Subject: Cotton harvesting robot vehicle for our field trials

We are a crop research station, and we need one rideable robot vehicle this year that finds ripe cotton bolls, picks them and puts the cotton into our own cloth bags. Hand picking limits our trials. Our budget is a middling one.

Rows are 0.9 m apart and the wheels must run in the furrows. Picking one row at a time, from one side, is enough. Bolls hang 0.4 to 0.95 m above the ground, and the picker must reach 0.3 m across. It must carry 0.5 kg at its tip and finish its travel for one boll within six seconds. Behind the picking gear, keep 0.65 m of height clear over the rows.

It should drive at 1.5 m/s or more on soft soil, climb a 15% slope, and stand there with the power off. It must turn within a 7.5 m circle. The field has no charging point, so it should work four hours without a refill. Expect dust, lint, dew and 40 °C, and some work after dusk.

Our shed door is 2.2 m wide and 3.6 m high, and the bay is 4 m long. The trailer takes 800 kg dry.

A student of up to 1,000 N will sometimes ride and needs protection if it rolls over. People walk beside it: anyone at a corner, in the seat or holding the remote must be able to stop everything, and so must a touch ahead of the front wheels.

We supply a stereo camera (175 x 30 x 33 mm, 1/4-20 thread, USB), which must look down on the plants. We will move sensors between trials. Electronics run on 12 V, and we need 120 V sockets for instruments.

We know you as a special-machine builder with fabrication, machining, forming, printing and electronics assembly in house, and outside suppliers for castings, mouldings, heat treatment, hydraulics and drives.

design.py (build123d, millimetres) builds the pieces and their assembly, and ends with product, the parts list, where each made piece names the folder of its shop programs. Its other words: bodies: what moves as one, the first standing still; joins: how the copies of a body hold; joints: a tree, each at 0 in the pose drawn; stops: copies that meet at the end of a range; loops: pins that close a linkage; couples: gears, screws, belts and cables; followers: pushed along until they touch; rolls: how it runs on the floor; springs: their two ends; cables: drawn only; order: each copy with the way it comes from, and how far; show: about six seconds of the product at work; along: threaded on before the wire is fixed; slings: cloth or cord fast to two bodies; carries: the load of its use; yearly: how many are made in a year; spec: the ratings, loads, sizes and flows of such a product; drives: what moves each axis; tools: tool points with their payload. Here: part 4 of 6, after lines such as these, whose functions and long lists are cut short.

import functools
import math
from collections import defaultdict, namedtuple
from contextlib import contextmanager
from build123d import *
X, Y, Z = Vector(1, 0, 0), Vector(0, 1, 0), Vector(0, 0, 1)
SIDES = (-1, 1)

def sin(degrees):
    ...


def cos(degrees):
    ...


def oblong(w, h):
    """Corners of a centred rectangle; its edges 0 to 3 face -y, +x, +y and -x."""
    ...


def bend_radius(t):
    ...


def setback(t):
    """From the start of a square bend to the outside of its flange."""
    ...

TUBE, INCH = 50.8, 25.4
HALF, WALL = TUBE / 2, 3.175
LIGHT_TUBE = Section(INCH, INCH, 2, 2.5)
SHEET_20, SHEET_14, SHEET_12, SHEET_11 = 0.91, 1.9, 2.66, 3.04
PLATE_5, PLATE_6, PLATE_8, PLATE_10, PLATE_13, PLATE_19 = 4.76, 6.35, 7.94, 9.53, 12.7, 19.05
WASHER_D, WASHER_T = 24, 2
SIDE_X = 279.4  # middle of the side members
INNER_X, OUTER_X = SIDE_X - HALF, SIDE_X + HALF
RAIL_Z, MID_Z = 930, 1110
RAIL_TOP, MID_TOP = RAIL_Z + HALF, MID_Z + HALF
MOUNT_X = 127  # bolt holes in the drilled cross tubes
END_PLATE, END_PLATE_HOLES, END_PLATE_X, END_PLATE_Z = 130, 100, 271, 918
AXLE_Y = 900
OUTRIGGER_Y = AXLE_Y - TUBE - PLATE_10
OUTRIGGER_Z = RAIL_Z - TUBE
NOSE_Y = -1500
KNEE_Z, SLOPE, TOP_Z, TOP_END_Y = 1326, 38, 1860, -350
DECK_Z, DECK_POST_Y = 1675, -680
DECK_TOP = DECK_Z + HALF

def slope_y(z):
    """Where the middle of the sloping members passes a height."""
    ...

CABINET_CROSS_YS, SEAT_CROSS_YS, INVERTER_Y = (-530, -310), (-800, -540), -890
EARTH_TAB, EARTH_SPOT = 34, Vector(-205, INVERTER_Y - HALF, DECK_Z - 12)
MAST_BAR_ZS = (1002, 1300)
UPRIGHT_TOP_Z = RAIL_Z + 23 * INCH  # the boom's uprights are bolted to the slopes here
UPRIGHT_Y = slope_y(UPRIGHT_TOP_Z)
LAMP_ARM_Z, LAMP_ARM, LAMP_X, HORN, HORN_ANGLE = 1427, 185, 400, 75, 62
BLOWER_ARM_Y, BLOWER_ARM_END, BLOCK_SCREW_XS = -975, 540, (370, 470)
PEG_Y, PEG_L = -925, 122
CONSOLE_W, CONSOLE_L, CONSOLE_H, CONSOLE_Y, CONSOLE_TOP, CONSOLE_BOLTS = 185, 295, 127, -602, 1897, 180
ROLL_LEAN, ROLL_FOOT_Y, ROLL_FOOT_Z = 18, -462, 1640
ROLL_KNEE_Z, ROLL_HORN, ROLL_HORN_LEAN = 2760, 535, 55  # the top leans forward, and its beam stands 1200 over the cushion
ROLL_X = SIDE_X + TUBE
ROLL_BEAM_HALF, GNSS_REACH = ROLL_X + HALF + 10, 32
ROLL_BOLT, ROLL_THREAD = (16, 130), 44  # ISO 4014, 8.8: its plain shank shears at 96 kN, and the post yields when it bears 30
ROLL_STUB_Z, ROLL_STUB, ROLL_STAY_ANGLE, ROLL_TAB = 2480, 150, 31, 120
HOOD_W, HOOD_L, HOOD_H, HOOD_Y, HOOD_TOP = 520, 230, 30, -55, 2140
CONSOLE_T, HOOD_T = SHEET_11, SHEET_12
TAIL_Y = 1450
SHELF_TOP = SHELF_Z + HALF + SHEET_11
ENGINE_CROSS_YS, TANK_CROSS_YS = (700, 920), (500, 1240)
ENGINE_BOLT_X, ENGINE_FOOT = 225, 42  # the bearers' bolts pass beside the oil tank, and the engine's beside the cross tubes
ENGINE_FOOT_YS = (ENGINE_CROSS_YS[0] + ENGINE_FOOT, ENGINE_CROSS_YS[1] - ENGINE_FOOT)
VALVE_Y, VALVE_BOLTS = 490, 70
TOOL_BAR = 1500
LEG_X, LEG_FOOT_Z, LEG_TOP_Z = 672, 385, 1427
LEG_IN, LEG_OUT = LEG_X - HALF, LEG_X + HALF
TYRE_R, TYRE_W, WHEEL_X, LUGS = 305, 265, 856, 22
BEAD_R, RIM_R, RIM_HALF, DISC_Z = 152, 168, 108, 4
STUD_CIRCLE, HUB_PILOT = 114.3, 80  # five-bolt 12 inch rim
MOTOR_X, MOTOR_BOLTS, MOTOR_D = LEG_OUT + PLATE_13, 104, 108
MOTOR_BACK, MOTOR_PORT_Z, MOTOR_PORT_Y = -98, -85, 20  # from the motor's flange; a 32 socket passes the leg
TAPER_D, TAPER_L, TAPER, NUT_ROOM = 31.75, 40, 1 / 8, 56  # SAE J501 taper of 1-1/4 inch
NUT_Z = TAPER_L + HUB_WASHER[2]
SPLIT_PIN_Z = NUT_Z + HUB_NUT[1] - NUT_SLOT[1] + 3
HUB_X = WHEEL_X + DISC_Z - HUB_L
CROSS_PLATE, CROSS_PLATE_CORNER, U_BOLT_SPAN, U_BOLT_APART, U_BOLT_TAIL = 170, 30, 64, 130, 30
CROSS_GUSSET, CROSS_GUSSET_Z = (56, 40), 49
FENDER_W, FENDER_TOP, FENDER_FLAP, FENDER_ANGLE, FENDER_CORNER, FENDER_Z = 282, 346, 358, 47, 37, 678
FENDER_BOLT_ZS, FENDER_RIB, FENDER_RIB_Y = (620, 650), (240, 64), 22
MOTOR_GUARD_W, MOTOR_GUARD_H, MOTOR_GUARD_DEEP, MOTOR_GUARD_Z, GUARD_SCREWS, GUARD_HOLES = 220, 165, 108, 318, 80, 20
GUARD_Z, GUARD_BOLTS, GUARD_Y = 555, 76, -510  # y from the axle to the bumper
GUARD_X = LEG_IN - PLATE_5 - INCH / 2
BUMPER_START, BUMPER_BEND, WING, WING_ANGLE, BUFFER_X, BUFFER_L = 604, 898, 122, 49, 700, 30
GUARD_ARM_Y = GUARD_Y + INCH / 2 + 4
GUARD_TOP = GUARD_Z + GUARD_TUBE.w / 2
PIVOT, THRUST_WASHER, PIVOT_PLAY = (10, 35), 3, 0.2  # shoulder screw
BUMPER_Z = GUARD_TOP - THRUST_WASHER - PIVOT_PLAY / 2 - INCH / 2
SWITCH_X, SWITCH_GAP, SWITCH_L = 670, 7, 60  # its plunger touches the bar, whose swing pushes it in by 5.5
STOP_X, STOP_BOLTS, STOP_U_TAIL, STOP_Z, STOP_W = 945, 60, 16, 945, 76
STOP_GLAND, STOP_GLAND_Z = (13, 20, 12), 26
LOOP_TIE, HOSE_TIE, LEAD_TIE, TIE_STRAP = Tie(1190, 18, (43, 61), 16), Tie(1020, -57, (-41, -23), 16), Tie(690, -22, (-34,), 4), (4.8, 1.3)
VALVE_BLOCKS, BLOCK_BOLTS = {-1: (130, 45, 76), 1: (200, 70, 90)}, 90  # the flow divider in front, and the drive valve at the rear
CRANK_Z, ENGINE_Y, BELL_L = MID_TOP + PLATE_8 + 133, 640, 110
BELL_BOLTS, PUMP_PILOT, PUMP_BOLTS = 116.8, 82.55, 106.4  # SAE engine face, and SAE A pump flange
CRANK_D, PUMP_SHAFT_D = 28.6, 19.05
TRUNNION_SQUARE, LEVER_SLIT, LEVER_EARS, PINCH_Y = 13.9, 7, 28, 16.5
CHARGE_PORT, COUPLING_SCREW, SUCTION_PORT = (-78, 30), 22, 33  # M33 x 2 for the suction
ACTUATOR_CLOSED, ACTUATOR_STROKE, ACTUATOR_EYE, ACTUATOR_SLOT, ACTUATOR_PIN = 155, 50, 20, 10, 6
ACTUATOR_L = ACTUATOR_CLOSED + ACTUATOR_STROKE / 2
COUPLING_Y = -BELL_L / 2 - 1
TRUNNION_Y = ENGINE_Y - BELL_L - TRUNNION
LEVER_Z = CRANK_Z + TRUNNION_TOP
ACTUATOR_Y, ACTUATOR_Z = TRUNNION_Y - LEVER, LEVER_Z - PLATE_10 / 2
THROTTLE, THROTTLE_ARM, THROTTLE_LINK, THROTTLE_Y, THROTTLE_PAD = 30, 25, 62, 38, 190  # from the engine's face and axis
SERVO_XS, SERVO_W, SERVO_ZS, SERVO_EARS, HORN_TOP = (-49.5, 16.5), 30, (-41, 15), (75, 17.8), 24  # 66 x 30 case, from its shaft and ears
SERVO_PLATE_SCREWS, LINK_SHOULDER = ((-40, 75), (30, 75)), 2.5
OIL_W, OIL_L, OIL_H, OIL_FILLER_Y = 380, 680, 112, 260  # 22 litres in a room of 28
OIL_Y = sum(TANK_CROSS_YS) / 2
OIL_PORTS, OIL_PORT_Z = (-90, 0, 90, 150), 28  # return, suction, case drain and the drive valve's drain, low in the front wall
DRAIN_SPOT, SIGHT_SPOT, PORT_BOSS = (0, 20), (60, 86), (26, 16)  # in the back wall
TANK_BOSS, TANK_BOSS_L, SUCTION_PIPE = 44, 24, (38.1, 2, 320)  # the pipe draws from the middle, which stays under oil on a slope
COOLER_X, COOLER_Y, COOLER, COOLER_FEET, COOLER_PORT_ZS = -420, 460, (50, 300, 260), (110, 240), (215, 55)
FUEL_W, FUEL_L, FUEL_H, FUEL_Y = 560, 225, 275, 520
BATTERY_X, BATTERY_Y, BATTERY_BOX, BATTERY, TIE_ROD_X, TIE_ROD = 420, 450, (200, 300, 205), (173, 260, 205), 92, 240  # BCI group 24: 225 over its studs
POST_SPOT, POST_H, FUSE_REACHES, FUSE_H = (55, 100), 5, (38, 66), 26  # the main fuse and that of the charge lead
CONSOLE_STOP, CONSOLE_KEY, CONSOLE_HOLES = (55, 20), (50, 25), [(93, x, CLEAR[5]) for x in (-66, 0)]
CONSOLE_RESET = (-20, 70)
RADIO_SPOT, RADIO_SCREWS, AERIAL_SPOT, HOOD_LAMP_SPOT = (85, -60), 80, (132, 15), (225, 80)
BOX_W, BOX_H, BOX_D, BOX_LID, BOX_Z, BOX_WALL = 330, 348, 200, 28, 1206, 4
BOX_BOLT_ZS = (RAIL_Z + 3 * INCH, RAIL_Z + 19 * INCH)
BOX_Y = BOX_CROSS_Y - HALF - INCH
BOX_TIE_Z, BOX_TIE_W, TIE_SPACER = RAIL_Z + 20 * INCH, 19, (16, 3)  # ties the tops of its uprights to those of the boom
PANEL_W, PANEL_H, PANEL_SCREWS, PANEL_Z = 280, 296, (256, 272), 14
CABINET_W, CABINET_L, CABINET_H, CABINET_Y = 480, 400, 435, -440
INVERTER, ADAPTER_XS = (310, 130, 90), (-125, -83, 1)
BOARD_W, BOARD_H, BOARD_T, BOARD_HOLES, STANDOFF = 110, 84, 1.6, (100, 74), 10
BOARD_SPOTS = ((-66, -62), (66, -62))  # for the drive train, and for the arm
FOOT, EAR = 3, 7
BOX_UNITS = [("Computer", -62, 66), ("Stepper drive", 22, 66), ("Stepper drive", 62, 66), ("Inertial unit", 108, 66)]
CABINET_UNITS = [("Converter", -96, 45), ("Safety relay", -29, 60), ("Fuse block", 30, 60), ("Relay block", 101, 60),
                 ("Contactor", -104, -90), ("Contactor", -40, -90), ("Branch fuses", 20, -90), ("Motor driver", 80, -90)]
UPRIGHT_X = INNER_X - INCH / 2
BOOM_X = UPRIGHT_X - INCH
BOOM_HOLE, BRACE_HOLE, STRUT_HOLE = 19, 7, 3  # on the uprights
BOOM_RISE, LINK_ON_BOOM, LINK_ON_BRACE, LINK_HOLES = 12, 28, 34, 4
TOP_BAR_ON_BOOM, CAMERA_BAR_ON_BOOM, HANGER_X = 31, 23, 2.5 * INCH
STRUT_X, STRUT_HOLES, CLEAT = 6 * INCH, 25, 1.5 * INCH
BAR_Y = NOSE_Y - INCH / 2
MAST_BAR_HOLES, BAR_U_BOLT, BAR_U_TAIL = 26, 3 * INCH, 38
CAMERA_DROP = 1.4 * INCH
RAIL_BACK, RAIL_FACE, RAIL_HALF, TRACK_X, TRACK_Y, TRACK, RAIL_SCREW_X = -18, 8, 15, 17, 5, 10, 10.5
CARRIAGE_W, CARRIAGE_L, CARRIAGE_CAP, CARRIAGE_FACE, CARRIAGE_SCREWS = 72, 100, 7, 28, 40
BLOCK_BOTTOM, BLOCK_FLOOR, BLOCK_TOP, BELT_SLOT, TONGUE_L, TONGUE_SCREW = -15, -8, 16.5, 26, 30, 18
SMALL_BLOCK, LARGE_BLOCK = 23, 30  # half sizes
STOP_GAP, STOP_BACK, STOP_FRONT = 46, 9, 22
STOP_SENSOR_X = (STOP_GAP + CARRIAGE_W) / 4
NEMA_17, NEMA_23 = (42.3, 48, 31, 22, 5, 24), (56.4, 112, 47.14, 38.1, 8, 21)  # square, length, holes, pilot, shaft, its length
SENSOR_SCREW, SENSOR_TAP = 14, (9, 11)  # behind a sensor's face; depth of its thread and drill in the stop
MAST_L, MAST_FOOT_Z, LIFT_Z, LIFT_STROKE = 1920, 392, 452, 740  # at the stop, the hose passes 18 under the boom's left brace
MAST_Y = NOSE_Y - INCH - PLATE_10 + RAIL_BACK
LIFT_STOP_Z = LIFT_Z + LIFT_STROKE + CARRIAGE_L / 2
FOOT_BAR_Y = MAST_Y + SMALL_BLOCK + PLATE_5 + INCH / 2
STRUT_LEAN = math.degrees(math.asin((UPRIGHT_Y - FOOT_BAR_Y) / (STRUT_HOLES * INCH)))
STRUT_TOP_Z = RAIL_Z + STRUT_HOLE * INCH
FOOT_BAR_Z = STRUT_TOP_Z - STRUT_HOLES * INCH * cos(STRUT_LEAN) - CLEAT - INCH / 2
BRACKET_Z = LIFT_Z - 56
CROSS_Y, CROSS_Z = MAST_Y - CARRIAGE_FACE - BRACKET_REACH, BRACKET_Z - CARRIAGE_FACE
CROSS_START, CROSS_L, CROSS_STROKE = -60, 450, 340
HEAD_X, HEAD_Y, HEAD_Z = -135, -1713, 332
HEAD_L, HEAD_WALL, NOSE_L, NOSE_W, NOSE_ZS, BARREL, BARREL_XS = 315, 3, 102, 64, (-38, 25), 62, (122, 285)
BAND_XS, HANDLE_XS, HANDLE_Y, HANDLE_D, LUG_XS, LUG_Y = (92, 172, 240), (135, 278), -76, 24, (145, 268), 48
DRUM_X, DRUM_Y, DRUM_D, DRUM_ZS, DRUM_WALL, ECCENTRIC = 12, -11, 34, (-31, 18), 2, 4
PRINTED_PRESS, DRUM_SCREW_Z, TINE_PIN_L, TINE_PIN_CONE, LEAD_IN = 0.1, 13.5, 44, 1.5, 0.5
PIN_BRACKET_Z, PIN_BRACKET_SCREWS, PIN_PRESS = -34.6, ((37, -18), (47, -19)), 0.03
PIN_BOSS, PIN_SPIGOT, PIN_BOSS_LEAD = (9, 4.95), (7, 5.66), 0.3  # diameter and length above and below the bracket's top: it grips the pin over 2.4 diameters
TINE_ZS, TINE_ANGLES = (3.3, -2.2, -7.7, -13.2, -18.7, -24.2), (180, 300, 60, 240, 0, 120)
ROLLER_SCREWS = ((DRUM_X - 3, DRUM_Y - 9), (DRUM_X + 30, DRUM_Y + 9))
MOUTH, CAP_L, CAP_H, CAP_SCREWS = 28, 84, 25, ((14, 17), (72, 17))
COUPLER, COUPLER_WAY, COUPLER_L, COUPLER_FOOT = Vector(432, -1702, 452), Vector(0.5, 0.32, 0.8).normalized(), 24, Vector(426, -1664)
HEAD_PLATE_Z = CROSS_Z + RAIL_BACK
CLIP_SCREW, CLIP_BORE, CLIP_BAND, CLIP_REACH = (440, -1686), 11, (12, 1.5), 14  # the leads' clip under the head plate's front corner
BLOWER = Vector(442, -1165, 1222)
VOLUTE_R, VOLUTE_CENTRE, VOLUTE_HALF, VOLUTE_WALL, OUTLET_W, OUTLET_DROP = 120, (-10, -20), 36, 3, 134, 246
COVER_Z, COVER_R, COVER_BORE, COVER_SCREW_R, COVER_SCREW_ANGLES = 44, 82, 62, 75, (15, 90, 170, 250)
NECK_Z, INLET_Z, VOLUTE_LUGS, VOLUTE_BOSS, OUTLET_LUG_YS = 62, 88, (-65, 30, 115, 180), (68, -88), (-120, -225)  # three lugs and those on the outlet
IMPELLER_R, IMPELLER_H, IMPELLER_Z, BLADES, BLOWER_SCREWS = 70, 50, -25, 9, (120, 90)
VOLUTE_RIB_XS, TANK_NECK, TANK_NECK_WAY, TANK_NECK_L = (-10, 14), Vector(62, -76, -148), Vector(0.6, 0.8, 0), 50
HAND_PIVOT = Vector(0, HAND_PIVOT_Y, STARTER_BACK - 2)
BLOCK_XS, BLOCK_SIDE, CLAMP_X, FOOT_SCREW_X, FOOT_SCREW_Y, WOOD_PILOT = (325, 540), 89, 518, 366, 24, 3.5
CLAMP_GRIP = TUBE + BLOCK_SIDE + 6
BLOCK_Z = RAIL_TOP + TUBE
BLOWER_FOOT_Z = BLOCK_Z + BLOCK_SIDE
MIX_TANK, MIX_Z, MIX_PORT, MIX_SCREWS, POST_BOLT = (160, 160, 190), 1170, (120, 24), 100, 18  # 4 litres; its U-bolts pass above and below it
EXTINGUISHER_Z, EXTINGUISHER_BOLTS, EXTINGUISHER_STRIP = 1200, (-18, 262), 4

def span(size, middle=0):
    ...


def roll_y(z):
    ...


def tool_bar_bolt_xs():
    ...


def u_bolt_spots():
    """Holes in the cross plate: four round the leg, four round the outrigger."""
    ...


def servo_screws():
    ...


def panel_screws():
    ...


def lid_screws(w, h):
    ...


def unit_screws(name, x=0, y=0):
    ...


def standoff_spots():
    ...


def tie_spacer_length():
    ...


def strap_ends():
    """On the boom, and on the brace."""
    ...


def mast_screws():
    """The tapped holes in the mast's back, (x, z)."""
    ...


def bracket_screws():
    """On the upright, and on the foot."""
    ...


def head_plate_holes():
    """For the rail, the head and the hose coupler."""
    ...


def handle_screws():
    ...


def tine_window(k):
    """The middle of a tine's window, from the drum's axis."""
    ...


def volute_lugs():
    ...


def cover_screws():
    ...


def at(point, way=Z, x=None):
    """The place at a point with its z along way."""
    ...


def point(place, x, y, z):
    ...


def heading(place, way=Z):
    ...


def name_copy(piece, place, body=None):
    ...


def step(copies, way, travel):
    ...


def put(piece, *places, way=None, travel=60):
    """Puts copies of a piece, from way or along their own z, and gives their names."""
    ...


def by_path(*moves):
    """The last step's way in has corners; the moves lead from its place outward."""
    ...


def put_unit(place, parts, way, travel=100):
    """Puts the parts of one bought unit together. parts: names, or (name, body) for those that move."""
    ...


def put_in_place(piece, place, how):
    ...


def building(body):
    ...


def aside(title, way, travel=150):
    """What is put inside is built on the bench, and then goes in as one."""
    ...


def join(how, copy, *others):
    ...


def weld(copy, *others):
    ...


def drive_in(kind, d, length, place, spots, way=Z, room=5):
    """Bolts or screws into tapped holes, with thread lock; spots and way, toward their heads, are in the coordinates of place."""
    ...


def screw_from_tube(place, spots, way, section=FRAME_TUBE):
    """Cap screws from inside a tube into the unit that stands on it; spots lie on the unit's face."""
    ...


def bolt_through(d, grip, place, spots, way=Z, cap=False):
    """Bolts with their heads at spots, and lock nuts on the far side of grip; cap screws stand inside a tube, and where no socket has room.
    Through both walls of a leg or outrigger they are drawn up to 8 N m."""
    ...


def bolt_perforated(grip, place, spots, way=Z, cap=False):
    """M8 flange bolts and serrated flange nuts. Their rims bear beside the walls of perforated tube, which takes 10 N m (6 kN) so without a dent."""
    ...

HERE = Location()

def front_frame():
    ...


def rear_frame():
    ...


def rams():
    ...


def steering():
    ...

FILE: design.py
def guard_bar(corner, s):
    """Carries the bumper ahead of a front wheel, and its switch."""
    inner, tab_y = LEG_IN - PLATE_5, GUARD_Y + INCH / 2 + BUFFER_L
    with aside(f"guard {s}", -X * s):
        foot = put("Guard foot", corner * at((inner, 0, GUARD_Z), X, Y))
        arm = put("Guard arm", FRONT_AXLE * at((s * GUARD_X, GUARD_ARM_Y, GUARD_Z), X, Y), way=-X * s)
        gusset = put("Guard gusset", FRONT_AXLE * at((s * GUARD_X, GUARD_Y, GUARD_TOP + (1 - s) * PLATE_6 / 2), Z * s, X * s), way=Z)
        weld(arm, foot, gusset)
        weld(gusset, put("Guard tab", FRONT_AXLE * at((s * BUFFER_X, tab_y + (1 - s) * PLATE_6 / 2, BUMPER_Z), Y * s, X * s), way=-Z))
    bolt_through(8, TUBE + PLATE_5, corner, [(inner, 0, GUARD_Z + k * GUARD_BOLTS / 2) for k in SIDES], -X)
    put_unit(behind_bumper(s * SWITCH_X, SWITCH_GAP), ["Bumper switch", ("Switch plunger", PLUNGERS[s])], Y, 40)
    put("Panel nut M12", behind_bumper(s * SWITCH_X, BUFFER_L, -Y), behind_bumper(s * SWITCH_X, BUFFER_L + PLATE_6), travel=34)


def behind_bumper(x, gap, way=Y):
    return FRONT_AXLE * at((x, GUARD_Y + INCH / 2 + gap, BUMPER_Z), way, X)


def bumper(s):
    """A spring holds it forward, against the washer on its guide bolt; 40 N on the bar swings it back, and pushes its switch's contacts open."""
    x, pivot = s * BUFFER_X, FRONT_AXLE * Pos(s * GUARD_X, GUARD_Y, GUARD_TOP + PLATE_6)
    with building(BUMPERS[s]), aside(f"bumper {s}", -Y):
        start = FRONT_AXLE * at((s * BUMPER_START, GUARD_Y, BUMPER_Z), Z * s, X * s)
        weld(put("Bumper bar", start), put("Bumper wing", start * Pos(BUMPER_BEND - BUMPER_START, 0, 0) * Rot(0, 0, WING_ANGLE), way=X * s))
        put("Bolt M8x80", behind_bumper(x, -INCH, -Y), travel=85)
        put("Bumper sleeve", behind_bumper(x, 0))
        put("Bumper spring", behind_bumper(x, 0))
    put("Thrust washer", pivot * Pos(0, 0, -PLATE_6 - THRUST_WASHER), way=-Y, travel=30)
    put("Pivot screw", pivot, travel=52)
    for piece, gap in (("Bumper washer", 0), ("Lock nut M8", WASHER_T)):
        put(piece, pivot * at((0, 0, -PIVOT[1] - gap), -Z), travel=20)
        with building(BUMPERS[s]):
            put(piece, behind_bumper(x, BUFFER_L + PLATE_6 + gap), travel=25)


FRONT_AXLE, BUMPERS = Pos(0, -AXLE_Y, 0), {-1: "right bumper", 1: "left bumper"}
PLUNGERS = {-1: "right plunger", 1: "left plunger"}
WHEELS = {f"{end} {side} wheel": (end, e, s) for end, e in (("front", -1), ("rear", 1)) for side, s in (("right", -1), ("left", 1))}


def stop_station_at(e, s):
    return Pos(s * STOP_X, e * OUTRIGGER_Y - HALF + bend_radius(SHEET_11) + 35, STOP_Z)


def leg_and_wheel(wheel):
    body, e, s = WHEELS[wheel]
    corner, out = at((0, e * AXLE_Y, 0), Z, X * s), X * s
    crossing = at((s * LEG_X, e * (OUTRIGGER_Y + HALF), OUTRIGGER_Z), Y * e, X)
    with aside(f"{wheel} cross plate", Y * e, 60):
        gussets = [crossing * at((k * (HALF + 0.6), z + k * PLATE_5 / 2, PLATE_10), -Y * k, X * k) for k in SIDES for z in (-CROSS_GUSSET_Z, CROSS_GUSSET_Z)]
        weld(put("Cross plate", crossing), *put("Cross gusset", *gussets, way=Y * e))
    put("U-bolt", *(crossing * at((k * U_BOLT_APART / 2, 0, -TUBE), -Z, Y) for k in SIDES), travel=90)
    put("Lock nut M12", *(crossing * Pos(x, y, PLATE_10) for x, y in u_bolt_spots()[1]), travel=25)
    with aside(f"{wheel} leg", Y * e):
        leg = put("Leg", corner * at((LEG_X, 0, LEG_FOOT_Z), X, Z))
        foot = put("Motor plate", corner * at((LEG_OUT, 0, TYRE_R), X, Y))
        weld(leg, foot, put("Leg cap", corner * Pos(LEG_X, 0, LEG_TOP_Z)))
    put("U-bolt", *(crossing * Pos(0, k * U_BOLT_APART / 2, PLATE_10 + TUBE) for k in SIDES), travel=90)
    put("Lock nut M12", *(crossing * at((x, y, 0), -Z) for x, y in u_bolt_spots()[0]), travel=25)
    motor = corner * at((MOTOR_X, 0, TYRE_R), X, Y)
    with aside(f"{wheel} motor", out):
        kind = "Wheel" if e < 0 else "Braked"
        shaft = put_unit(motor, [f"{kind} motor", (f"{kind} shaft", wheel)], out)[1]
        if e < 0:
            parts = [name_copy("Wheel encoder", motor * Pos(0, 0, MOTOR_BACK)), name_copy("Encoder hub", motor * Pos(0, 0, MOTOR_BACK - 9.5), wheel)]
            step(parts, -out, 30)
            join("press", parts[1], shaft)
            drive_in("Screw", 3, 16, motor, [(k * 16, 0, MOTOR_BACK - 10) for k in SIDES], -Z)
    drive_in("Bolt", 12, 30, motor, [(x, y, 16) for x, y in oblong(MOTOR_BOLTS, MOTOR_BOLTS)])
    put("Motor guard", corner * at((LEG_OUT - MOTOR_GUARD_DEEP, 0, MOTOR_GUARD_Z), X, Y), way=-out, travel=130)  # it comes off for the hoses
    put("Screw M6x12", *(corner * at((LEG_OUT + PLATE_13 / 2, k * MOTOR_GUARD_W / 2, MOTOR_GUARD_Z + z), Y * k) for k in SIDES for z in span(GUARD_SCREWS)), travel=17)
    with aside(f"{wheel} fender", out, 60):
        fender = put("Fender", corner * Pos(LEG_OUT + setback(SHEET_12) + FENDER_W / 2, 0, FENDER_Z - SHEET_12))
        weld(fender, *put("Fender rib", *(corner * at((LEG_OUT + SHEET_12, k * FENDER_RIB_Y + SHEET_11 / 2, FENDER_Z - SHEET_12), -Y, X) for k in SIDES), way=-Z, travel=80))
    bolt_through(8, TUBE + SHEET_12, corner, [(LEG_OUT + SHEET_12, 0, z) for z in FENDER_BOLT_ZS], X)
    if e < 0:
        guard_bar(corner, s)
        bumper(s)
    with building(wheel):
        hub, rim = corner * at((HUB_X, 0, TYRE_R), X, Y), corner * at((WHEEL_X, 0, TYRE_R), X, Y)
        put("Hub", hub, travel=70)
        put("Hub washer", hub * Pos(0, 0, TAPER_L), travel=35)
        put("Hub nut", hub * Pos(0, 0, NUT_Z), travel=30)
        put("Split pin", hub * at((0, 0, SPLIT_PIN_Z), X, Y), travel=45)
        put_unit(rim, ["Rim", "Tyre", "Tyre valve"], out, 300)
        drive_in("Bolt", 12, 20, rim, [(STUD_CIRCLE / 2 * cos(a), STUD_CIRCLE / 2 * sin(a), DISC_Z + 4) for a in range(0, 360, 72)])
    face, seat = e * OUTRIGGER_Y - HALF - SHEET_11, stop_station_at(e, s)
    with aside(f"{wheel} stop station", -Y):
        put("Stop bracket", seat * Pos(0, 0, -SHEET_11))
        box = seat * Rot(0, 0, 90 - 90 * s)
        step([name_copy("Stop box", box), name_copy("Stop gland", box * at((-34, 0, STOP_GLAND_Z), -X)), name_copy("Stop lid", seat), name_copy("Stop button", seat * Pos(0, 0, 68))], Z, 30)
        drive_in("Screw", 4, 10, seat, [(k * 20, k * 15, -SHEET_11) for k in SIDES], -Z)
    put("Stop U-bolt", at((s * STOP_X, e * OUTRIGGER_Y + HALF, OUTRIGGER_Z), Y, Z), travel=75)
    put("Lock nut M8", *(at((s * STOP_X, face, OUTRIGGER_Z + k * STOP_BOLTS / 2), -Y) for k in SIDES), travel=16)


HOOD_AT = Pos(0, HOOD_Y, HOOD_TOP - HOOD_T)
BATTERY_AT = Pos(BATTERY_X, BATTERY_Y, RAIL_TOP + PLATE_5)
COOLER_AT = Pos(COOLER_X, COOLER_Y, RAIL_TOP + PLATE_5)
POSTS = [point(BATTERY_AT, POST_SPOT[0], s * POST_SPOT[1], 3 + BATTERY[2] + POST_H) for s in SIDES]  # plus, minus
ENGINE_AT, PUMP_AT = Pos(0, ENGINE_Y, CRANK_Z), Pos(0, ENGINE_Y - BELL_L, CRANK_Z)
SERVO_AT = ENGINE_AT * Pos(0, THROTTLE_Y, THROTTLE_PAD + PLATE_6)
HORN_AT = SERVO_AT * Pos(0, 0, HORN_TOP)
BOX_AT = at((0, BOX_Y, BOX_Z), -Y, X)
CABINET_AT = at((-CABINET_W / 2, CABINET_Y, MID_TOP + CABINET_H / 2), X, Y)
CONSOLE_AT = Pos(OUTER_X + CONSOLE_W / 2, CONSOLE_Y, CONSOLE_TOP - CONSOLE_T)
STRIP_AT = at((0, slope_y(DECK_Z), DECK_Z), (0, -cos(SLOPE), -sin(SLOPE)), X) * Pos(0, 0, HALF)


def on_cross_tubes(ys, z):
    return [(s * MOUNT_X, y, z) for s in SIDES for y in ys]


def valve_block_at(end):
    """On the side of an outrigger that faces the hinge."""
    return at((0, end * (OUTRIGGER_Y - HALF), OUTRIGGER_Z), Z, -X * end)


def fit_valve_block(piece, end):
    deep = VALVE_BLOCKS[end][1]
    put(piece, valve_block_at(end), way=-Z, travel=100)
    bolt_through(8, TUBE + deep, valve_block_at(end), [(s * BLOCK_BOLTS / 2, deep, 0) for s in SIDES], Y)


def oil_tank():
    floor_z = RAIL_TOP + SHEET_12
    front, back = at((0, OIL_Y - OIL_L / 2, floor_z + OIL_H / 2), -Y, X), at((0, OIL_Y + OIL_L / 2, floor_z + OIL_H / 2), Y, -X)
    ports = [front * Pos(x, OIL_PORT_Z - OIL_H / 2, -3) for x in OIL_PORTS]
    drain, sight = (back * Pos(x, z - OIL_H / 2, -3) for x, z in (DRAIN_SPOT, SIGHT_SPOT))
    filler = Pos(0, OIL_Y + OIL_FILLER_Y, floor_z + OIL_H - 3)
    with aside("oil tank", Y, 900):
        floor = put("Oil floor", Pos(0, OIL_Y, RAIL_TOP))
        shell = put("Oil tank", at((0, OIL_Y, floor_z + OIL_H), -Z, X), way=Z)
        with aside("oil front", -Y, SUCTION_PIPE[2] + 20):
            wall, boss = put("Oil front", front), put("Tank boss", ports[1])
            weld(wall, boss, *put("Oil port", ports[0], *ports[2:]))
            weld(boss, put("Suction pipe", at(ports[1].position, Z, Y), way=Y))
        with aside("oil back", Y, 60):
            walls = wall, put("Oil back", back)
            weld(walls[1], *put("Oil port", drain, sight))
        weld(floor, shell, *walls)
        weld(shell, *walls, put("Tank boss", filler))
    for y in TANK_CROSS_YS[::-1]:
        bolt_through(8, WALL + SHEET_12, HERE, on_cross_tubes([y], RAIL_TOP - WALL), -Z, cap=True)
    by_path(Z * 20, -Y * 100, -Z * 300)
    put("Filler cap", filler * Pos(0, 0, TANK_BOSS_L))
    put("Drain plug", drain * Pos(0, 0, PORT_BOSS[1]), travel=20)
    put("Sight glass", sight * Pos(0, 0, PORT_BOSS[1]), travel=20)
    put("Oil cooler", COOLER_AT)
    bolt_through(8, 4 + PLATE_5, COOLER_AT, [(x, y, 4) for x, y in oblong(*COOLER_FEET)])


def throttle():
    """The servo swings the engine's throttle lever through a parallel link."""
    put("Servo plate", SERVO_AT * Pos(0, 0, -PLATE_6))
    drive_in("Screw", 5, 16, ENGINE_AT, [(x, y, THROTTLE_PAD + PLATE_6) for x, y in SERVO_PLATE_SCREWS])
    step([name_copy("Throttle servo", SERVO_AT), name_copy("Servo horn", HORN_AT, "throttle")], Z, 60)
    drive_in("Screw", 4, 10, SERVO_AT, [(x, y, 4) for x, y in servo_screws()])
    with building("throttle link"):
        put("Throttle link", HORN_AT * Pos(THROTTLE_LINK / 2, -THROTTLE_ARM, (LINK_SHOULDER - SHEET_14) / 2), travel=20)
    for body, x in (("throttle", 0), ("throttle lever", THROTTLE_LINK)):
        with building(body):
            put("Link screw", HORN_AT * Pos(x, -THROTTLE_ARM, LINK_SHOULDER), travel=15)


def power_pack():
    put("Fuel tank", Pos(0, FUEL_Y, SHELF_TOP))
    drive_in("Screw", 8, 12, HERE, on_cross_tubes([FUEL_Y], SHELF_TOP - SHEET_11), -Z, 70)
    coupling, lever = ENGINE_AT * Pos(0, COUPLING_Y, 0), Pos(0, TRUNNION_Y, LEVER_Z)
    with aside("power pack", Y, 1100):
        step([name_copy("Engine", ENGINE_AT), name_copy("Crankshaft", ENGINE_AT, "crank"), name_copy("Throttle lever", HORN_AT * Pos(THROTTLE_LINK, 0, 0), "throttle lever")], Z, 100)
        put("Engine bearer", *(at((0, y, MID_TOP), Z, -X * s) for s, y in zip(SIDES, ENGINE_CROSS_YS)), way=-Z)
        drive_in("Bolt", 8, 25, HERE, on_cross_tubes(ENGINE_FOOT_YS, MID_TOP), -Z)
        throttle()
        with building("crank"):
            put("Coupling", coupling, way=-Y)
            put("Set screw M8x16", coupling * Pos(0, COUPLING_SCREW, 0.6 * CRANK_D + 16), travel=20)
        put("Bell housing", ENGINE_AT, way=-Y, travel=120)
        drive_in("Screw", 10, 30, ENGINE_AT, [(x, -12, z) for x, z in oblong(BELL_BOLTS, BELL_BOLTS)], -Y)
        step([name_copy("Pump", PUMP_AT), name_copy("Pump shaft", PUMP_AT * Rot(0, 0, 180), "crank"), name_copy("Trunnion", lever, "swash")], -Y, 80)
        drive_in("Bolt", 10, 30, PUMP_AT, [(s * PUMP_BOLTS / 2, -14, 0) for s in SIDES], -Y)
        with building("crank"):
            put("Set screw M8x16", coupling * Pos(0, -COUPLING_SCREW, 0.6 * PUMP_SHAFT_D + 16), travel=70)
        with building("swash"):
            join("clamp", put("Swash lever", lever * Pos(0, 0, -PLATE_10)), "Trunnion-1")
            drive_in("Screw", 5, 25, lever, [(LEVER_EARS / 2, PINCH_Y, -PLATE_10 / 2)], X)
            put("Lever washer", lever)
            drive_in("Bolt", 6, 16, lever, [(0, 0, 2)])
    by_path(Z * 10, Y * 1100)
    bolt_through(10, TUBE + PLATE_8, HERE, [(s * ENGINE_BOLT_X, y, MID_Z - HALF) for s in SIDES for y in ENGINE_CROSS_YS], -Z)
    put_unit(Pos(-ACTUATOR_L, ACTUATOR_Y, ACTUATOR_Z), [("Actuator", "actuator"), ("Actuator rod", "actuator rod")], -Y, 40)
    for body, x in (("actuator", -ACTUATOR_L), ("actuator rod", 0)):
        with building(body):
            put("Actuator screw", Pos(x, ACTUATOR_Y, ACTUATOR_Z + ACTUATOR_EYE / 2), travel=35)
            put("Lock nut M5", at((x, ACTUATOR_Y, ACTUATOR_Z - ACTUATOR_EYE / 2), -Z), travel=13)
            if x == 0:
                by_path(-Z * 10.5, -X * 120)
    for piece, s in (("Steering valve", 1), ("Oil filter", -1)):
        put(piece, Pos(s * SIDE_X, VALVE_Y, MID_TOP), way=X * s)
        screw_from_tube(HERE, [(s * SIDE_X, VALVE_Y + k * VALVE_BOLTS / 2, MID_TOP) for k in SIDES], -Z)


def battery():
    top = 3 + BATTERY[2]
    put("Battery box", BATTERY_AT)
    put("Battery", BATTERY_AT * Pos(0, 0, 3), travel=220)
    put("Hold down", BATTERY_AT * Pos(0, 0, top))
    put("Tie rod", *(BATTERY_AT * Pos(s * TIE_ROD_X, 0, top + 16) for s in SIDES), travel=230)
    put("Lock nut M6", *(BATTERY_AT * place for s in SIDES for place in (Pos(s * TIE_ROD_X, 0, top + PLATE_5), at((s * TIE_ROD_X, 0, -PLATE_5), -Z))), travel=20)
    put("Terminal fuse", Pos(POSTS[0]))
    put("Lock nut M8", Pos(POSTS[0] + Z * 4), Pos(POSTS[1]), travel=20)


def wire_panel(piece, box, units):
    face = box * Pos(0, 0, PANEL_Z + PLATE_5)
    put(piece, box * Pos(0, 0, PANEL_Z))
    for name, x, y in units:
        put(name, face * Pos(x, y, 0))
    drive_in("Screw", 4, 8, face, [(x, y, FOOT) for unit in units for x, y in unit_screws(*unit)])
    return face


def console():
    side = CONSOLE_AT * at((CONSOLE_W / 2, CONSOLE_KEY[1], -bend_radius(CONSOLE_T) - CONSOLE_KEY[0]), X, Y)
    put("Console", CONSOLE_AT, way=X)
    bolt_through(8, WALL + CONSOLE_T, HERE, [(OUTER_X - WALL, CONSOLE_Y + s * CONSOLE_BOLTS / 2, TOP_Z) for s in SIDES], -X, cap=True)
    for piece, place in (("Console stop", CONSOLE_AT * Pos(*CONSOLE_STOP, CONSOLE_T)), ("Reset button", CONSOLE_AT * Pos(*CONSOLE_RESET, CONSOLE_T)), ("Key switch", side)):
        put(piece, place)
        put("Panel nut M22", place * at((0, 0, -CONSOLE_T), -Z), travel=42)


def seat_deck():
    outside = at((OUTER_X, PEG_Y, DECK_Z), X, Y)
    put("U-bolt", at((INNER_X, PEG_Y, DECK_Z), -X, Z), travel=90)
    with aside("foot peg", X, 60):
        weld(put("Peg plate", outside), put("Foot peg", Pos(OUTER_X + PLATE_6, PEG_Y, DECK_Z), way=X))
    put("Lock nut M12", *(outside * Pos(0, s * U_BOLT_SPAN / 2, PLATE_6) for s in SIDES), travel=28)
    put("Inverter", Pos(0, INVERTER_Y, DECK_Z - HALF), way=-Z)
    screw_from_tube(HERE, on_cross_tubes([INVERTER_Y], DECK_Z - HALF), Z)
    bolt_through(6, PLATE_5, Pos(EARTH_SPOT), [(0, 14 - EARTH_TAB, 0)], -Z)
    put("Socket strip", STRIP_AT)
    screw_from_tube(STRIP_AT, on_cross_tubes([0], 0), -Z)
    join("press", "Socket strip-1", *put("Plug adapter", *(STRIP_AT * Pos(x, 0, 38) * Rot(0, 0, 180) for x in ADAPTER_XS)))  # plugged in
    put("Seat", Pos(0, 0, DECK_TOP))
    screw_from_tube(HERE, on_cross_tubes(SEAT_CROSS_YS, DECK_TOP), -Z)


def clamp_to_post(s, grip, heights):
    """Holds what lies on the outer face of a front deck post; the U-bolts come from inside."""
    put("Stop U-bolt", *(at((s * INNER_X, DECK_POST_Y, z), -X * s, Y) for z in heights), travel=75)
    put("Lock nut M8", *(at((s * (OUTER_X + grip), DECK_POST_Y + k * STOP_BOLTS / 2, z), X * s) for z in heights for k in SIDES), travel=16)


def on_deck_posts():
    high = MIX_TANK[2]
    with aside("mix tank", X, 60):
        put("Mix plate", at((OUTER_X, DECK_POST_Y, MIX_Z), X, Y))
        put("Mix tank", Pos(OUTER_X + PLATE_5, DECK_POST_Y, MIX_Z), way=X)
        drive_in("Screw", 8, 16, HERE, [(OUTER_X, DECK_POST_Y + s * MIX_SCREWS / 2, MIX_Z + high / 2) for s in SIDES], -X)
    clamp_to_post(1, PLATE_5, (MIX_Z - POST_BOLT, MIX_Z + high + POST_BOLT))
    put("Extinguisher", at((-OUTER_X, DECK_POST_Y, EXTINGUISHER_Z), -X, Z))
    clamp_to_post(-1, EXTINGUISHER_STRIP, [EXTINGUISHER_Z + x for x in EXTINGUISHER_BOLTS])


def electrics():
    with aside("cabinet", Y):
        put("Cabinet", CABINET_AT)
        with aside("cabinet panel", X, CABINET_W):
            face = wire_panel("Cabinet panel", CABINET_AT, CABINET_UNITS)
        drive_in("Screw", 5, 12, face, [(x, y, 0) for x, y in panel_screws()])
        put("Cabinet door", CABINET_AT * Pos(0, 0, CABINET_W - 4))
        drive_in("Screw", 5, 16, CABINET_AT, [(x, y, CABINET_W) for x, y in lid_screws(CABINET_L, CABINET_H)])
    by_path(Z * 15, Y * 700)
    screw_from_tube(HERE, on_cross_tubes(CABINET_CROSS_YS, MID_TOP), -Z)
    put("Perforated 21", *(first_hole((s * MOUNT_X, BOX_Y + INCH / 2, RAIL_Z), Z, Y) for s in SIDES), way=-Y)
    bolt_perforated(INCH + WALL, HERE, on_cross_tubes([BOX_Y + INCH + WALL], RAIL_Z), Y, cap=True)
    with aside("front box", -Y, 200):
        put("Front box", BOX_AT)
        with aside("box panel", -Y, BOX_D):
            face = wire_panel("Box panel", BOX_AT, BOX_UNITS)
            put("Standoff", *(face * Pos(x, y, 0) for x, y in standoff_spots()), travel=20)
            put("Controller board", *(face * Pos(x, y, STANDOFF) for x, y in BOARD_SPOTS))
            drive_in("Screw", 3, 6, face, [(x, y, STANDOFF + BOARD_T) for x, y in standoff_spots()])
        drive_in("Screw", 5, 12, face, [(x, y, 0) for x, y in panel_screws()])
        put("Front lid", BOX_AT * Pos(0, 0, BOX_D - BOX_LID))
        drive_in("Screw", 5, 16, BOX_AT, [(x, y, BOX_D - BOX_LID + 4) for x, y in lid_screws(BOX_W, BOX_H)])
    bolt_perforated(INCH + BOX_WALL, HERE, [(s * MOUNT_X, BOX_Y - BOX_WALL, z) for s in SIDES for z in BOX_BOLT_ZS], -Y)  # 4 N m on the plastic


ROLL_KNEE_SPOT, HORN_WAY = Vector(0, roll_y(ROLL_KNEE_Z), ROLL_KNEE_Z), Vector(0, -sin(ROLL_HORN_LEAN), cos(ROLL_HORN_LEAN))
ROLL_BEAM_AT = at(ROLL_KNEE_SPOT + HORN_WAY * (ROLL_HORN + HALF), X.cross(-HORN_WAY), -X)  # its y runs along the horns
GNSS_BRACKET_AT = ROLL_BEAM_AT * Pos(0, 3, HALF)
GNSS_SPOT = point(GNSS_BRACKET_AT, 0, 18, -bend_radius(PLATE_5)) + Vector(0, -GNSS_REACH, setback(PLATE_5))


def roll_bar():
    up, back = Vector(0, sin(ROLL_LEAN), cos(ROLL_LEAN)), Vector(0, cos(ROLL_LEAN), -sin(ROLL_LEAN))
    with aside("roll bar", Y, 100):
        beam = put("Roll beam", ROLL_BEAM_AT * Pos(-ROLL_BEAM_HALF, 0, 0))
        weld(beam, put("GNSS bracket", GNSS_BRACKET_AT))
        for s in SIDES:
            horn = put("Roll horn", at(ROLL_KNEE_SPOT + X * s * ROLL_X, X, HORN_WAY), way=X * s)
            post = put("Roll post", at((s * ROLL_X, ROLL_FOOT_Y, ROLL_FOOT_Z), X, up), way=X * s)
            weld(horn, beam, post)
            weld(post, *put("Roll sleeve", *(at((s * OUTER_X, roll_y(z), z), X * s) for z in (DECK_Z, TOP_Z))))
            if s < 0:
                root = Vector(s * (ROLL_X - HALF), roll_y(ROLL_STUB_Z), ROLL_STUB_Z)
                stub = put("Roll stub", at(root, back, X))
                stay = put("Roll stay", at(root + X * (ROLL_STUB - 20) + up * HALF, back, up * cos(ROLL_STAY_ANGLE) - X * sin(ROLL_STAY_ANGLE)))
                weld(post, stub, stay)
                weld(stub, stay)
            else:
                weld(post, put("Roll tab", at((ROLL_X + HALF, roll_y(ROLL_STUB_Z), ROLL_STUB_Z), up, X), way=X))
    for s in SIDES:
        heads = [at((s * (ROLL_X + HALF), roll_y(z), z), X * s) for z in (DECK_Z, TOP_Z)]
        put("Roll bolt", *heads, travel=ROLL_BOLT[1] + 5)
        put("Lock nut M16", *(head * at((0, 0, -2 * TUBE), -Z) for head in heads), travel=32)  # drawn up to 150 N m
    put("GNSS receiver", Pos(GNSS_SPOT))
    drive_in("Screw", 8, 20, HERE, [GNSS_SPOT - Z * PLATE_5], -Z)


def hood_and_lamps():
    put("Radio receiver", HOOD_AT * at((*RADIO_SPOT, 0), -Z, X))
    by_path(-Z * 40, Y * 260, Z * 300)
    drive_in("Screw", 5, 12, HOOD_AT, [(RADIO_SPOT[0] + s * RADIO_SCREWS / 2, RADIO_SPOT[1], HOOD_T) for s in SIDES])
    put("Aerial", HOOD_AT * Pos(*AERIAL_SPOT, HOOD_T))
    put("Lock nut M8", HOOD_AT * at((*AERIAL_SPOT, 0), -Z), travel=60)
    put_unit(HOOD_AT * at((*HOOD_LAMP_SPOT, HOOD_T), -Z, X), ["Lamp", "Lamp lens"], Z)
    drive_in("Screw", 8, 16, HOOD_AT, [(*HOOD_LAMP_SPOT, 0)], -Z)
    for s in SIDES:
        arm = Pos(s * LAMP_X, slope_y(LAMP_ARM_Z), LAMP_ARM_Z - INCH / 2)
        put_unit(arm, ["Lamp", "Lamp lens"], -Z)
        screw_from_tube(arm, [(0, 0, 0)], Z, LIGHT_TUBE)


def first_hole(spot, run, side):
    """The place of a perforated tube that starts half a pitch before its first hole."""
    return at(Vector(spot) - run * INCH / 2, side, run)


def boom_link():
    """The link's two holes: on the boom, and on the brace."""
    top = Vector(0, UPRIGHT_Y, RAIL_Z + BOOM_HOLE * INCH) + Vector(0, -cos(BOOM_RISE), sin(BOOM_RISE)) * LINK_ON_BOOM * INCH
    root = Vector(0, UPRIGHT_Y, RAIL_Z + BRACE_HOLE * INCH)
    reach, brace, link = (top - root).length, LINK_ON_BRACE * INCH, LINK_HOLES * INCH
    return top, root + (top - root).normalized().rotate(Axis.X, math.degrees(math.acos((reach**2 + brace**2 - link**2) / (2 * reach * brace)))) * brace


BOOM_AT = at((0, UPRIGHT_Y, RAIL_Z + BOOM_HOLE * INCH), (0, sin(BOOM_RISE), cos(BOOM_RISE)), X)  # the boom runs along its -y
CAMERA_PLATE_AT = BOOM_AT * at((0, -(CAMERA_BAR_ON_BOOM + 1.5) * INCH, -INCH), -Y, X)
MAST_AT = at((0, MAST_Y, MAST_FOOT_Z), Z, -X)
FOOT_PLATE_AT = at((0, FOOT_BAR_Y - INCH / 2, FOOT_BAR_Z), -Y, X)
CROSS_AT = at((CROSS_START, CROSS_Y, CROSS_Z), X, Y)
HEAD_AT = Pos(HEAD_X, HEAD_Y, HEAD_Z)
CLIP_AT = at((*CLIP_SCREW, HEAD_PLATE_Z - PLATE_5), -Z, X)
BLOWER_AT = at(BLOWER, -Y, X)


def boom():
    forward, up = heading(BOOM_AT, -Y), heading(BOOM_AT)
    (link_top, link_end), strap_top = boom_link(), strap_ends()[0]
    brace_root, down = Vector(0, UPRIGHT_Y, RAIL_Z + BRACE_HOLE * INCH), Vector(0, -sin(STRUT_LEAN), -cos(STRUT_LEAN))
    for s in SIDES:
        out, inward = X * s, -X * s
        put("Perforated 27", first_hole((s * UPRIGHT_X, UPRIGHT_Y, RAIL_Z), Z, X), way=inward, travel=30)
        bolt_perforated(INCH + TUBE, HERE, [(s * OUTER_X, UPRIGHT_Y, z) for z in (RAIL_Z, UPRIGHT_TOP_Z)], out)
        put("Perforated 35", first_hole(BOOM_AT.position + out * BOOM_X, forward, X), first_hole(brace_root + out * BOOM_X, (link_end - brace_root).normalized(), X), way=inward, travel=20)
        put("Perforated 5", first_hole(link_top + out * UPRIGHT_X, (link_end - link_top).normalized(), X), way=out)
        put("Boom strap", at((strap_top + link_end) / 2 + out * (BOOM_X - INCH / 2), inward, (link_end - strap_top).normalized()))
        bolt_perforated(2 * INCH, Pos(out * INNER_X), [BOOM_AT.position, brace_root, link_top], out)
        bolt_perforated(2 * INCH + SHEET_11, Pos(out * INNER_X), [link_end], out)
        bolt_perforated(INCH + SHEET_11, Pos(out * (INNER_X - INCH)), [strap_top], out)
        put("Perforated 29", first_hole((s * STRUT_X, UPRIGHT_Y, STRUT_TOP_Z), down, X), way=-Z, travel=30)
        put("Strut spacer", at((s * (STRUT_X + INCH / 2), UPRIGHT_Y, STRUT_TOP_Z), out), way=-Y)
        bolt_perforated(INNER_X - STRUT_X + INCH / 2, HERE, [(s * INNER_X, UPRIGHT_Y, STRUT_TOP_Z)], out)
    for count, hole, start in ((31, TOP_BAR_ON_BOOM, -UPRIGHT_X), (21, CAMERA_BAR_ON_BOOM, -BOOM_X)):
        put(f"Perforated {count}", BOOM_AT * first_hole((start, -hole * INCH, INCH), X, Z))
        bolt_perforated(2 * INCH, BOOM_AT, [(s * BOOM_X, -hole * INCH, 1.5 * INCH) for s in SIDES])
    hanger_y = -(CAMERA_BAR_ON_BOOM + 1) * INCH
    put("Perforated 5", *(BOOM_AT * first_hole((s * HANGER_X, hanger_y, INCH), -Z, -Y) for s in SIDES))
    put("Camera plate", CAMERA_PLATE_AT)
    for tubes, y in ((2, 2 * INCH), (1, 0)):
        bolt_perforated(tubes * INCH + SHEET_11, CAMERA_PLATE_AT, [(s * HANGER_X, y, SHEET_11) for s in SIDES])
    put("Stereo camera", CAMERA_PLATE_AT * Pos(0, -CAMERA_DROP, SHEET_11))
    put("Camera screw", CAMERA_PLATE_AT * at((0, -CAMERA_DROP, 0), -Z), travel=15)


def box_tie():
    tie, grip = at((0, BOX_Y, BOX_TIE_Z), -Y, X), PLATE_6 + tie_spacer_length() + INCH
    put("Box tie", tie, way=Z, travel=40)
    bolt_perforated(PLATE_6 + INCH, tie, [(s * MOUNT_X, 0, PLATE_6) for s in SIDES])
    put("Tie spacer", *(tie * at((s * UPRIGHT_X, 0, PLATE_6), X, Z) for s in SIDES), way=-Z, travel=30)
    bolt_perforated(grip, tie, [(s * UPRIGHT_X, 0, grip) for s in SIDES])


def mast_bars():
    for z in MAST_BAR_ZS:
        face = at((0, NOSE_Y - INCH, z), -Y, X)
        put(f"Perforated {MAST_BAR_HOLES}", first_hole(((1 - MAST_BAR_HOLES) * INCH / 2, BAR_Y, z), X, -Y))
        put("Bar U-bolt", *(at((s * SIDE_X, NOSE_Y + TUBE, z), Y, X) for s in SIDES), travel=95)
        put("Flange nut M8", *(face * Pos(s * SIDE_X + x, 0, 0) for s in SIDES for x in span(BAR_U_BOLT)), travel=16)
        put("Mast plate", face)
        bolt_perforated(INCH + PLATE_10, face, [(s * 1.5 * INCH, 0, PLATE_10) for s in SIDES])

def mast_foot():
    """Ties the mast's foot to the two struts."""
    top = FOOT_BAR_Z + INCH / 2
    for s in SIDES:
        put("Cleat", at((s * (STRUT_X - INCH / 2), FOOT_BAR_Y, top), Z, -X * s), way=-X * s, travel=30)
        bolt_perforated(INCH + SHEET_11, HERE, [(s * (STRUT_X - INCH / 2 - SHEET_11), FOOT_BAR_Y, top + CLEAT)], -X * s)
    put("Perforated 11", first_hole((-5 * INCH, FOOT_BAR_Y, FOOT_BAR_Z), X, -Y), way=-Z)
    bolt_perforated(INCH + SHEET_11, HERE, [(s * (STRUT_X - INCH / 2 - CLEAT), FOOT_BAR_Y, top - INCH) for s in SIDES], -Z)
    bolt_perforated(INCH + PLATE_5, FOOT_PLATE_AT, [(s * INCH, 0, PLATE_5) for s in SIDES], cap=True)


def block_places(rail_at, length, half):
    """The idler's block and the motor's."""
    return rail_at * at((0, 0, -SMALL_BLOCK), -X, -Z), rail_at * at((0, 0, length + half), X, Z)


LIFT_IDLER, LIFT_DRIVE = block_places(MAST_AT, MAST_L, LARGE_BLOCK)
CROSS_IDLER, CROSS_DRIVE = block_places(CROSS_AT, CROSS_L, SMALL_BLOCK)


def fit_block(piece, place, half, foot_plate=False):
    put(piece, place, way=heading(place, X))
    if foot_plate:
        put("Mast foot plate", FOOT_PLATE_AT, way=Y)
    length = 25 if half == LARGE_BLOCK else 20 if foot_plate else 16
    drive_in("Screw", 5, length, place, [(-half - TONGUE_SCREW, half + PLATE_5 * foot_plate, s * RAIL_SCREW_X) for s in SIDES], Y)
    if half == SMALL_BLOCK:
        fit_sensor(place * at((SENSOR_SCREW - half, -half, 0), -Y, X))


def fit_sensor(place):
    put("Limit sensor", place, travel=20)
    drive_in("Screw", 3, 12, place, [(0, 0, 4.5)])


def linear_axis(name, rail_at, length, carriage_z, carriage_body):
    """Rail, carriage, end blocks, pulleys, motor and belt of the lift or the cross slide."""
    lift = name == "Lift"
    half, size = (LARGE_BLOCK, NEMA_23) if lift else (SMALL_BLOCK, NEMA_17)
    idler, drive = block_places(rail_at, length, half)
    put("Mast rail" if lift else "Cross rail", rail_at)
    middle = rail_at * Pos(0, 0, carriage_z)
    with building(carriage_body):
        parts = [name_copy("Carriage", middle), *(name_copy("Carriage cap", middle * Pos(0, 0, s * (CARRIAGE_L - CARRIAGE_CAP) / 2)) for s in SIDES),
                 *(name_copy("Liner", middle * at((s * TRACK_X, TRACK_Y, 0), Z, X * s)) for s in SIDES)]
        step(parts, heading(rail_at, -Z), carriage_z + CARRIAGE_L)
    fit_block("Idler block", idler, SMALL_BLOCK, lift)
    fit_block(f"{name} block", drive, half)
    put("Idler spacer", idler * Pos(0, 0, BLOCK_FLOOR), travel=30)
    with aside(f"{name} idler", heading(idler), 40):
        with building(f"{name.lower()} idler"):
            wheel = put("Idler pulley", idler)
        for s in SIDES:
            seat = idler * at((0, 0, 0), Z * s)
            rings = [name_copy("Bearing inner", seat), name_copy("Bearing outer", seat, f"{name.lower()} idler")]
            step(rings, heading(seat), 15)
            join("press", rings[1], wheel)
    put("Idler spacer", idler * Pos(0, 0, 5), travel=30)
    put("Idler screw", idler * Pos(0, 0, 8), travel=30)
    motor = drive * at((0, 0, BLOCK_TOP), -Z, X)
    with aside(f"{name} motor", heading(drive), 40):
        put_unit(motor, [f"{name} motor", (f"{name} motor shaft", f"{name.lower()} pulley"), *(["Lift brake"] if lift else [])], Z)
        with building(f"{name.lower()} pulley"):
            put(f"{name} pulley", drive, way=heading(motor), travel=30)
            put("Set screw M4x5", drive * at((size[4] / 2 - 0.5 + 5, 0, 10.1), X), travel=10)
    if lift:
        drive_in("Screw", 5, 16, drive, [(x, y, BLOCK_TOP + 5) for x, y in oblong(size[2], size[2])])
    else:
        drive_in("Screw", 3, 35, drive, [(x, y, BLOCK_BOTTOM) for x, y in oblong(size[2], size[2])], -Z)
    put_in_place(f"{name} belt", rail_at * Pos(0, 0, -SMALL_BLOCK), "threaded")


def picking_head():
    drum, roof = HEAD_AT * Pos(DRUM_X, DRUM_Y, 0), NOSE_ZS[1]
    upper = put("Upper shell", HEAD_AT)
    shaft = put_unit(drum * Pos(0, 0, roof), ["Roller motor", ("Roller shaft", "drum")], Z, 40)[1]
    drive_in("Screw", 3, 8, HEAD_AT, [(x, y, roof - HEAD_WALL) for x, y in ROLLER_SCREWS], -Z)
    put("Nose cap", HEAD_AT * Pos(0, 0, roof))
    put("Tapping screw 2.9x9.5", *(HEAD_AT * at((x, y, roof - HEAD_WALL), -Z) for x, y in CAP_SCREWS), travel=15)
    with building("drum"):
        join("press", put("Drum", drum, way=-Z), shaft)
        put("Tapping screw 2.9x9.5", drum * at((-12, 0, DRUM_SCREW_Z), -X), travel=20)
    for k, z in enumerate(TINE_ZS):
        run = tine_run(k)
        with building(f"tine {k + 1}"), aside(f"tine {k + 1}", -Z):
            place = drum * at((-ECCENTRIC, 0, z), Z, run)
            join("solder", put("Tine hub", place), put("Tine", place, way=run, travel=10))
        by_path(run * (run.X * ECCENTRIC - 8.5), -Z * 60)
    with aside("tine pin", -Z, 60):
        shoulder = drum * Pos(-ECCENTRIC, 0, PIN_BRACKET_Z + SHEET_12)
        bracket, boss = put("Pin bracket", HEAD_AT * Pos(0, 0, PIN_BRACKET_Z)), put("Pin boss", shoulder)
        weld(bracket, boss)
        join("press", boss, put("Tine pin", shoulder * Pos(0, 0, -PIN_SPIGOT[1])))  # flush with the boss's foot, on a flat anvil
    put("Tapping screw 2.9x9.5", *(HEAD_AT * at((x, y, PIN_BRACKET_Z), -Z) for x, y in PIN_BRACKET_SCREWS), travel=15)
    lower = put("Lower shell", HEAD_AT, way=-Z)
    put("Tapping screw 2.9x13", *(HEAD_AT * at((x, y, -4), -Z) for x, y in handle_screws()), travel=25)
    for x in BAND_XS:
        join("clamp", put_in_place("Nose band" if x < NOSE_L else "Barrel band", HEAD_AT * Pos(x, 0, 0), "opened"), upper, lower)


def tine_run(k):
    window = tine_window(k)
    return Vector(window.X + ECCENTRIC, window.Y, 0).normalized()


def arm():
    with aside("mast", -Y, 100):
        linear_axis("Lift", MAST_AT, MAST_L, LIFT_Z - MAST_FOOT_Z, "lift")
        stop = MAST_AT * Pos(0, 0, LIFT_STOP_Z - MAST_FOOT_Z)
        put("Lift stop", stop, way=Y)
        drive_in("Screw", 5, 20, stop, [(s * RAIL_SCREW_X, RAIL_BACK - STOP_BACK, PLATE_19 / 2) for s in SIDES], -Y)
        fit_sensor(stop * at((STOP_SENSOR_X, STOP_FRONT, SENSOR_SCREW), Y, Z))  # it looks down at the carriage
    drive_in("Screw", 5, 20, MAST_AT, [(x, RAIL_BACK - PLATE_10, z) for x, z in mast_screws()[:4]], -Y, 30)
    mast_foot()
    bracket = at((0, MAST_Y - CARRIAGE_FACE, BRACKET_Z), Z, -X)
    with building("lift"):
        with aside("arm bracket", -Y):
            angle = put("Arm bracket", bracket)
            weld(angle, *put("Arm gusset", *(bracket * at((x, PLATE_8, PLATE_8), X, Y) for x in (-CARRIAGE_W / 2, CARRIAGE_W / 2 - PLATE_5)), way=Z))
        drive_in("Screw", 6, 20, bracket, bracket_screws()[0], Y)
    on_rail, on_head, on_coupler = head_plate_holes()
    with building("cross"):
        with aside("cross slide", -Z, 100):
            linear_axis("Cross", CROSS_AT, CROSS_L, -CROSS_START, "lift")
            with aside("head on its plate", -Y):
                picking_head()
                put("Head plate", Pos(0, CROSS_Y, HEAD_PLATE_Z - PLATE_5))
                bolt_through(5, HEAD_PLATE_Z - HEAD_Z, HERE, [(x, y, HEAD_PLATE_Z) for x, y in on_head])
                coupler = put("Hose coupler", Pos(COUPLER_FOOT + Z * HEAD_PLATE_Z))
                bolt_through(5, 8 + PLATE_5, HERE, [(x, y, HEAD_PLATE_Z - PLATE_5) for x, y in on_coupler], -Z)
                put("Lead clip", CLIP_AT, travel=20)
                drive_in("Screw", 5, 8, CLIP_AT, [(0, 0, 2 * CLIP_BAND[1])])
            drive_in("Screw", 5, 16, HERE, [(x, y, HEAD_PLATE_Z - PLATE_5) for x, y in on_rail], -Z)
        with building("lift"):
            drive_in("Screw", 6, 20, bracket, bracket_screws()[1])
        bend = put_in_place("Hose bend", HERE, "threaded")  # bent by hand, and pushed onto both spigots
        join("press", bend, coupler, "Upper shell-1")
        join("clamp", put_in_place("Hose clip", HEAD_AT * at((HEAD_L + 6, 0, 0), X, Z), "opened"), bend)


def blower():
    block_at = Pos(BLOCK_XS[0], BLOWER_ARM_Y, BLOCK_Z)
    put("Wood block", block_at)
    put("Tapping screw 4.8x38", *(at((x, BLOWER_ARM_Y, BLOCK_Z - WALL), -Z) for x in BLOCK_SCREW_XS), travel=90)
    with aside("blower", Z, 400):
        parts = [name_copy(part, BLOWER_AT) for part in ("Blower engine", "Engine cover", "Blower tank", "Starter grip", "Plug boot")]
        parts += [name_copy("Tank cap", BLOWER_AT * at(TANK_NECK + TANK_NECK_WAY * TANK_NECK_L, TANK_NECK_WAY)), name_copy("Blower shaft", BLOWER_AT, "impeller"),
                  name_copy("Hand throttle", BLOWER_AT * Pos(HAND_PIVOT), "blower throttle")]
        step(parts, Z, 100)
        put("Rear volute", BLOWER_AT)
        drive_in("Screw", 5, 12, BLOWER_AT, [(x, y, VOLUTE_WALL - VOLUTE_HALF) for x, y in oblong(*BLOWER_SCREWS)])
        with building("impeller"):
            for piece, z in (("Impeller", 0), ("Impeller washer", 16), ("Lock nut M8", 18)):
                put(piece, BLOWER_AT * Pos(0, 0, IMPELLER_Z + z))
        put("Front volute", BLOWER_AT)
        put("Tapping screw 4.2x22", *(BLOWER_AT * Pos(x, y, 12) for x, y in (*volute_lugs(), VOLUTE_BOSS)), travel=50)
        cover, inlet = put("Inlet cover", BLOWER_AT), put("Inlet adapter", BLOWER_AT)
        join("glue", inlet, cover)
        put("Tapping screw 4.2x13", *(BLOWER_AT * Pos(x, y, COVER_Z + VOLUTE_WALL) for x, y in cover_screws()), travel=20)
    by_path(Z * 250, -Y * 40, X * 600)
    put("Tapping screw 4.8x38", *(Pos(FOOT_SCREW_X, BLOWER_ARM_Y + s * FOOT_SCREW_Y, BLOWER_FOOT_Z + 6) for s in SIDES), travel=40)
    anvil = Pos(CLAMP_X, BLOWER_ARM_Y, BLOWER_FOOT_Z + 6)
    step([name_copy("G-clamp", anvil), name_copy("Clamp screw", anvil * Pos(0, 0, -CLAMP_GRIP))], X, 60)
    hose = put_in_place("Suction hose", HERE, "threaded")  # bent by hand, and pushed onto both spigots
    join("press", hose, inlet, "Hose coupler-1")
    join("clamp", put_in_place("Hose clip", BLOWER_AT * Pos(0, 0, INLET_Z + 6), "opened"), hose)


def cable_ties():
    for k, (body, e, s) in enumerate(WHEELS.values(), 1):
        with building(body):
            for piece, tie in (("Loop tie", LOOP_TIE), *((("Hose tie", HOSE_TIE), ("Lead tie", LEAD_TIE)) if e < 0 else ())):
                join("tie", put_in_place(piece, at((s * LEG_X, e * AXLE_Y, tie.z), Z * s, X * s), "tied"), f"Leg-{k}")


with building("front"):
    with aside("front frame", Z):
        front_frame()
    rams()
    console()
    seat_deck()
    on_deck_posts()
    electrics()
    with building("rear"):
        with aside("rear frame", Y, 300):
            rear_frame()
    steering()
    for wheel, (body, _, _) in WHEELS.items():
        with building(body):
            leg_and_wheel(wheel)
    fit_valve_block("Flow divider", -1)
    with building("rear"):
        fit_valve_block("Drive valve", 1)
        power_pack()
        oil_tank()
        battery()
        bar = Pos(0, TAIL_Y + PLATE_6 + HALF, END_PLATE_Z + END_PLATE_HOLES / 2)
        put("Tool bar", bar * Pos(-TOOL_BAR / 2, 0, 0), way=Y)
        bolt_through(10, WALL + PLATE_6, bar, [(x, WALL - HALF, 0) for x in tool_bar_bolt_xs()], Y, cap=True)
    roll_bar()
    hood_and_lamps()
    mast_bars()
    boom()
    box_tie()
    arm()
    blower()
    cable_ties()

# ================================================================ Cables and hoses

DARK, GREY, WHITE, LIVE = "black rubber", "#9aa0a8 plastic", "#e4e2dc plastic", "#b3201c plastic"
PANEL_TOP = PANEL_Z + PLATE_5
BOARD_TOP = PANEL_TOP + STANDOFF + BOARD_T
DRIVE_BOARD, ARM_BOARD = BOARD_SPOTS
COMPUTER, LIFT_DRIVER, CROSS_DRIVER, INERTIAL = BOX_UNITS
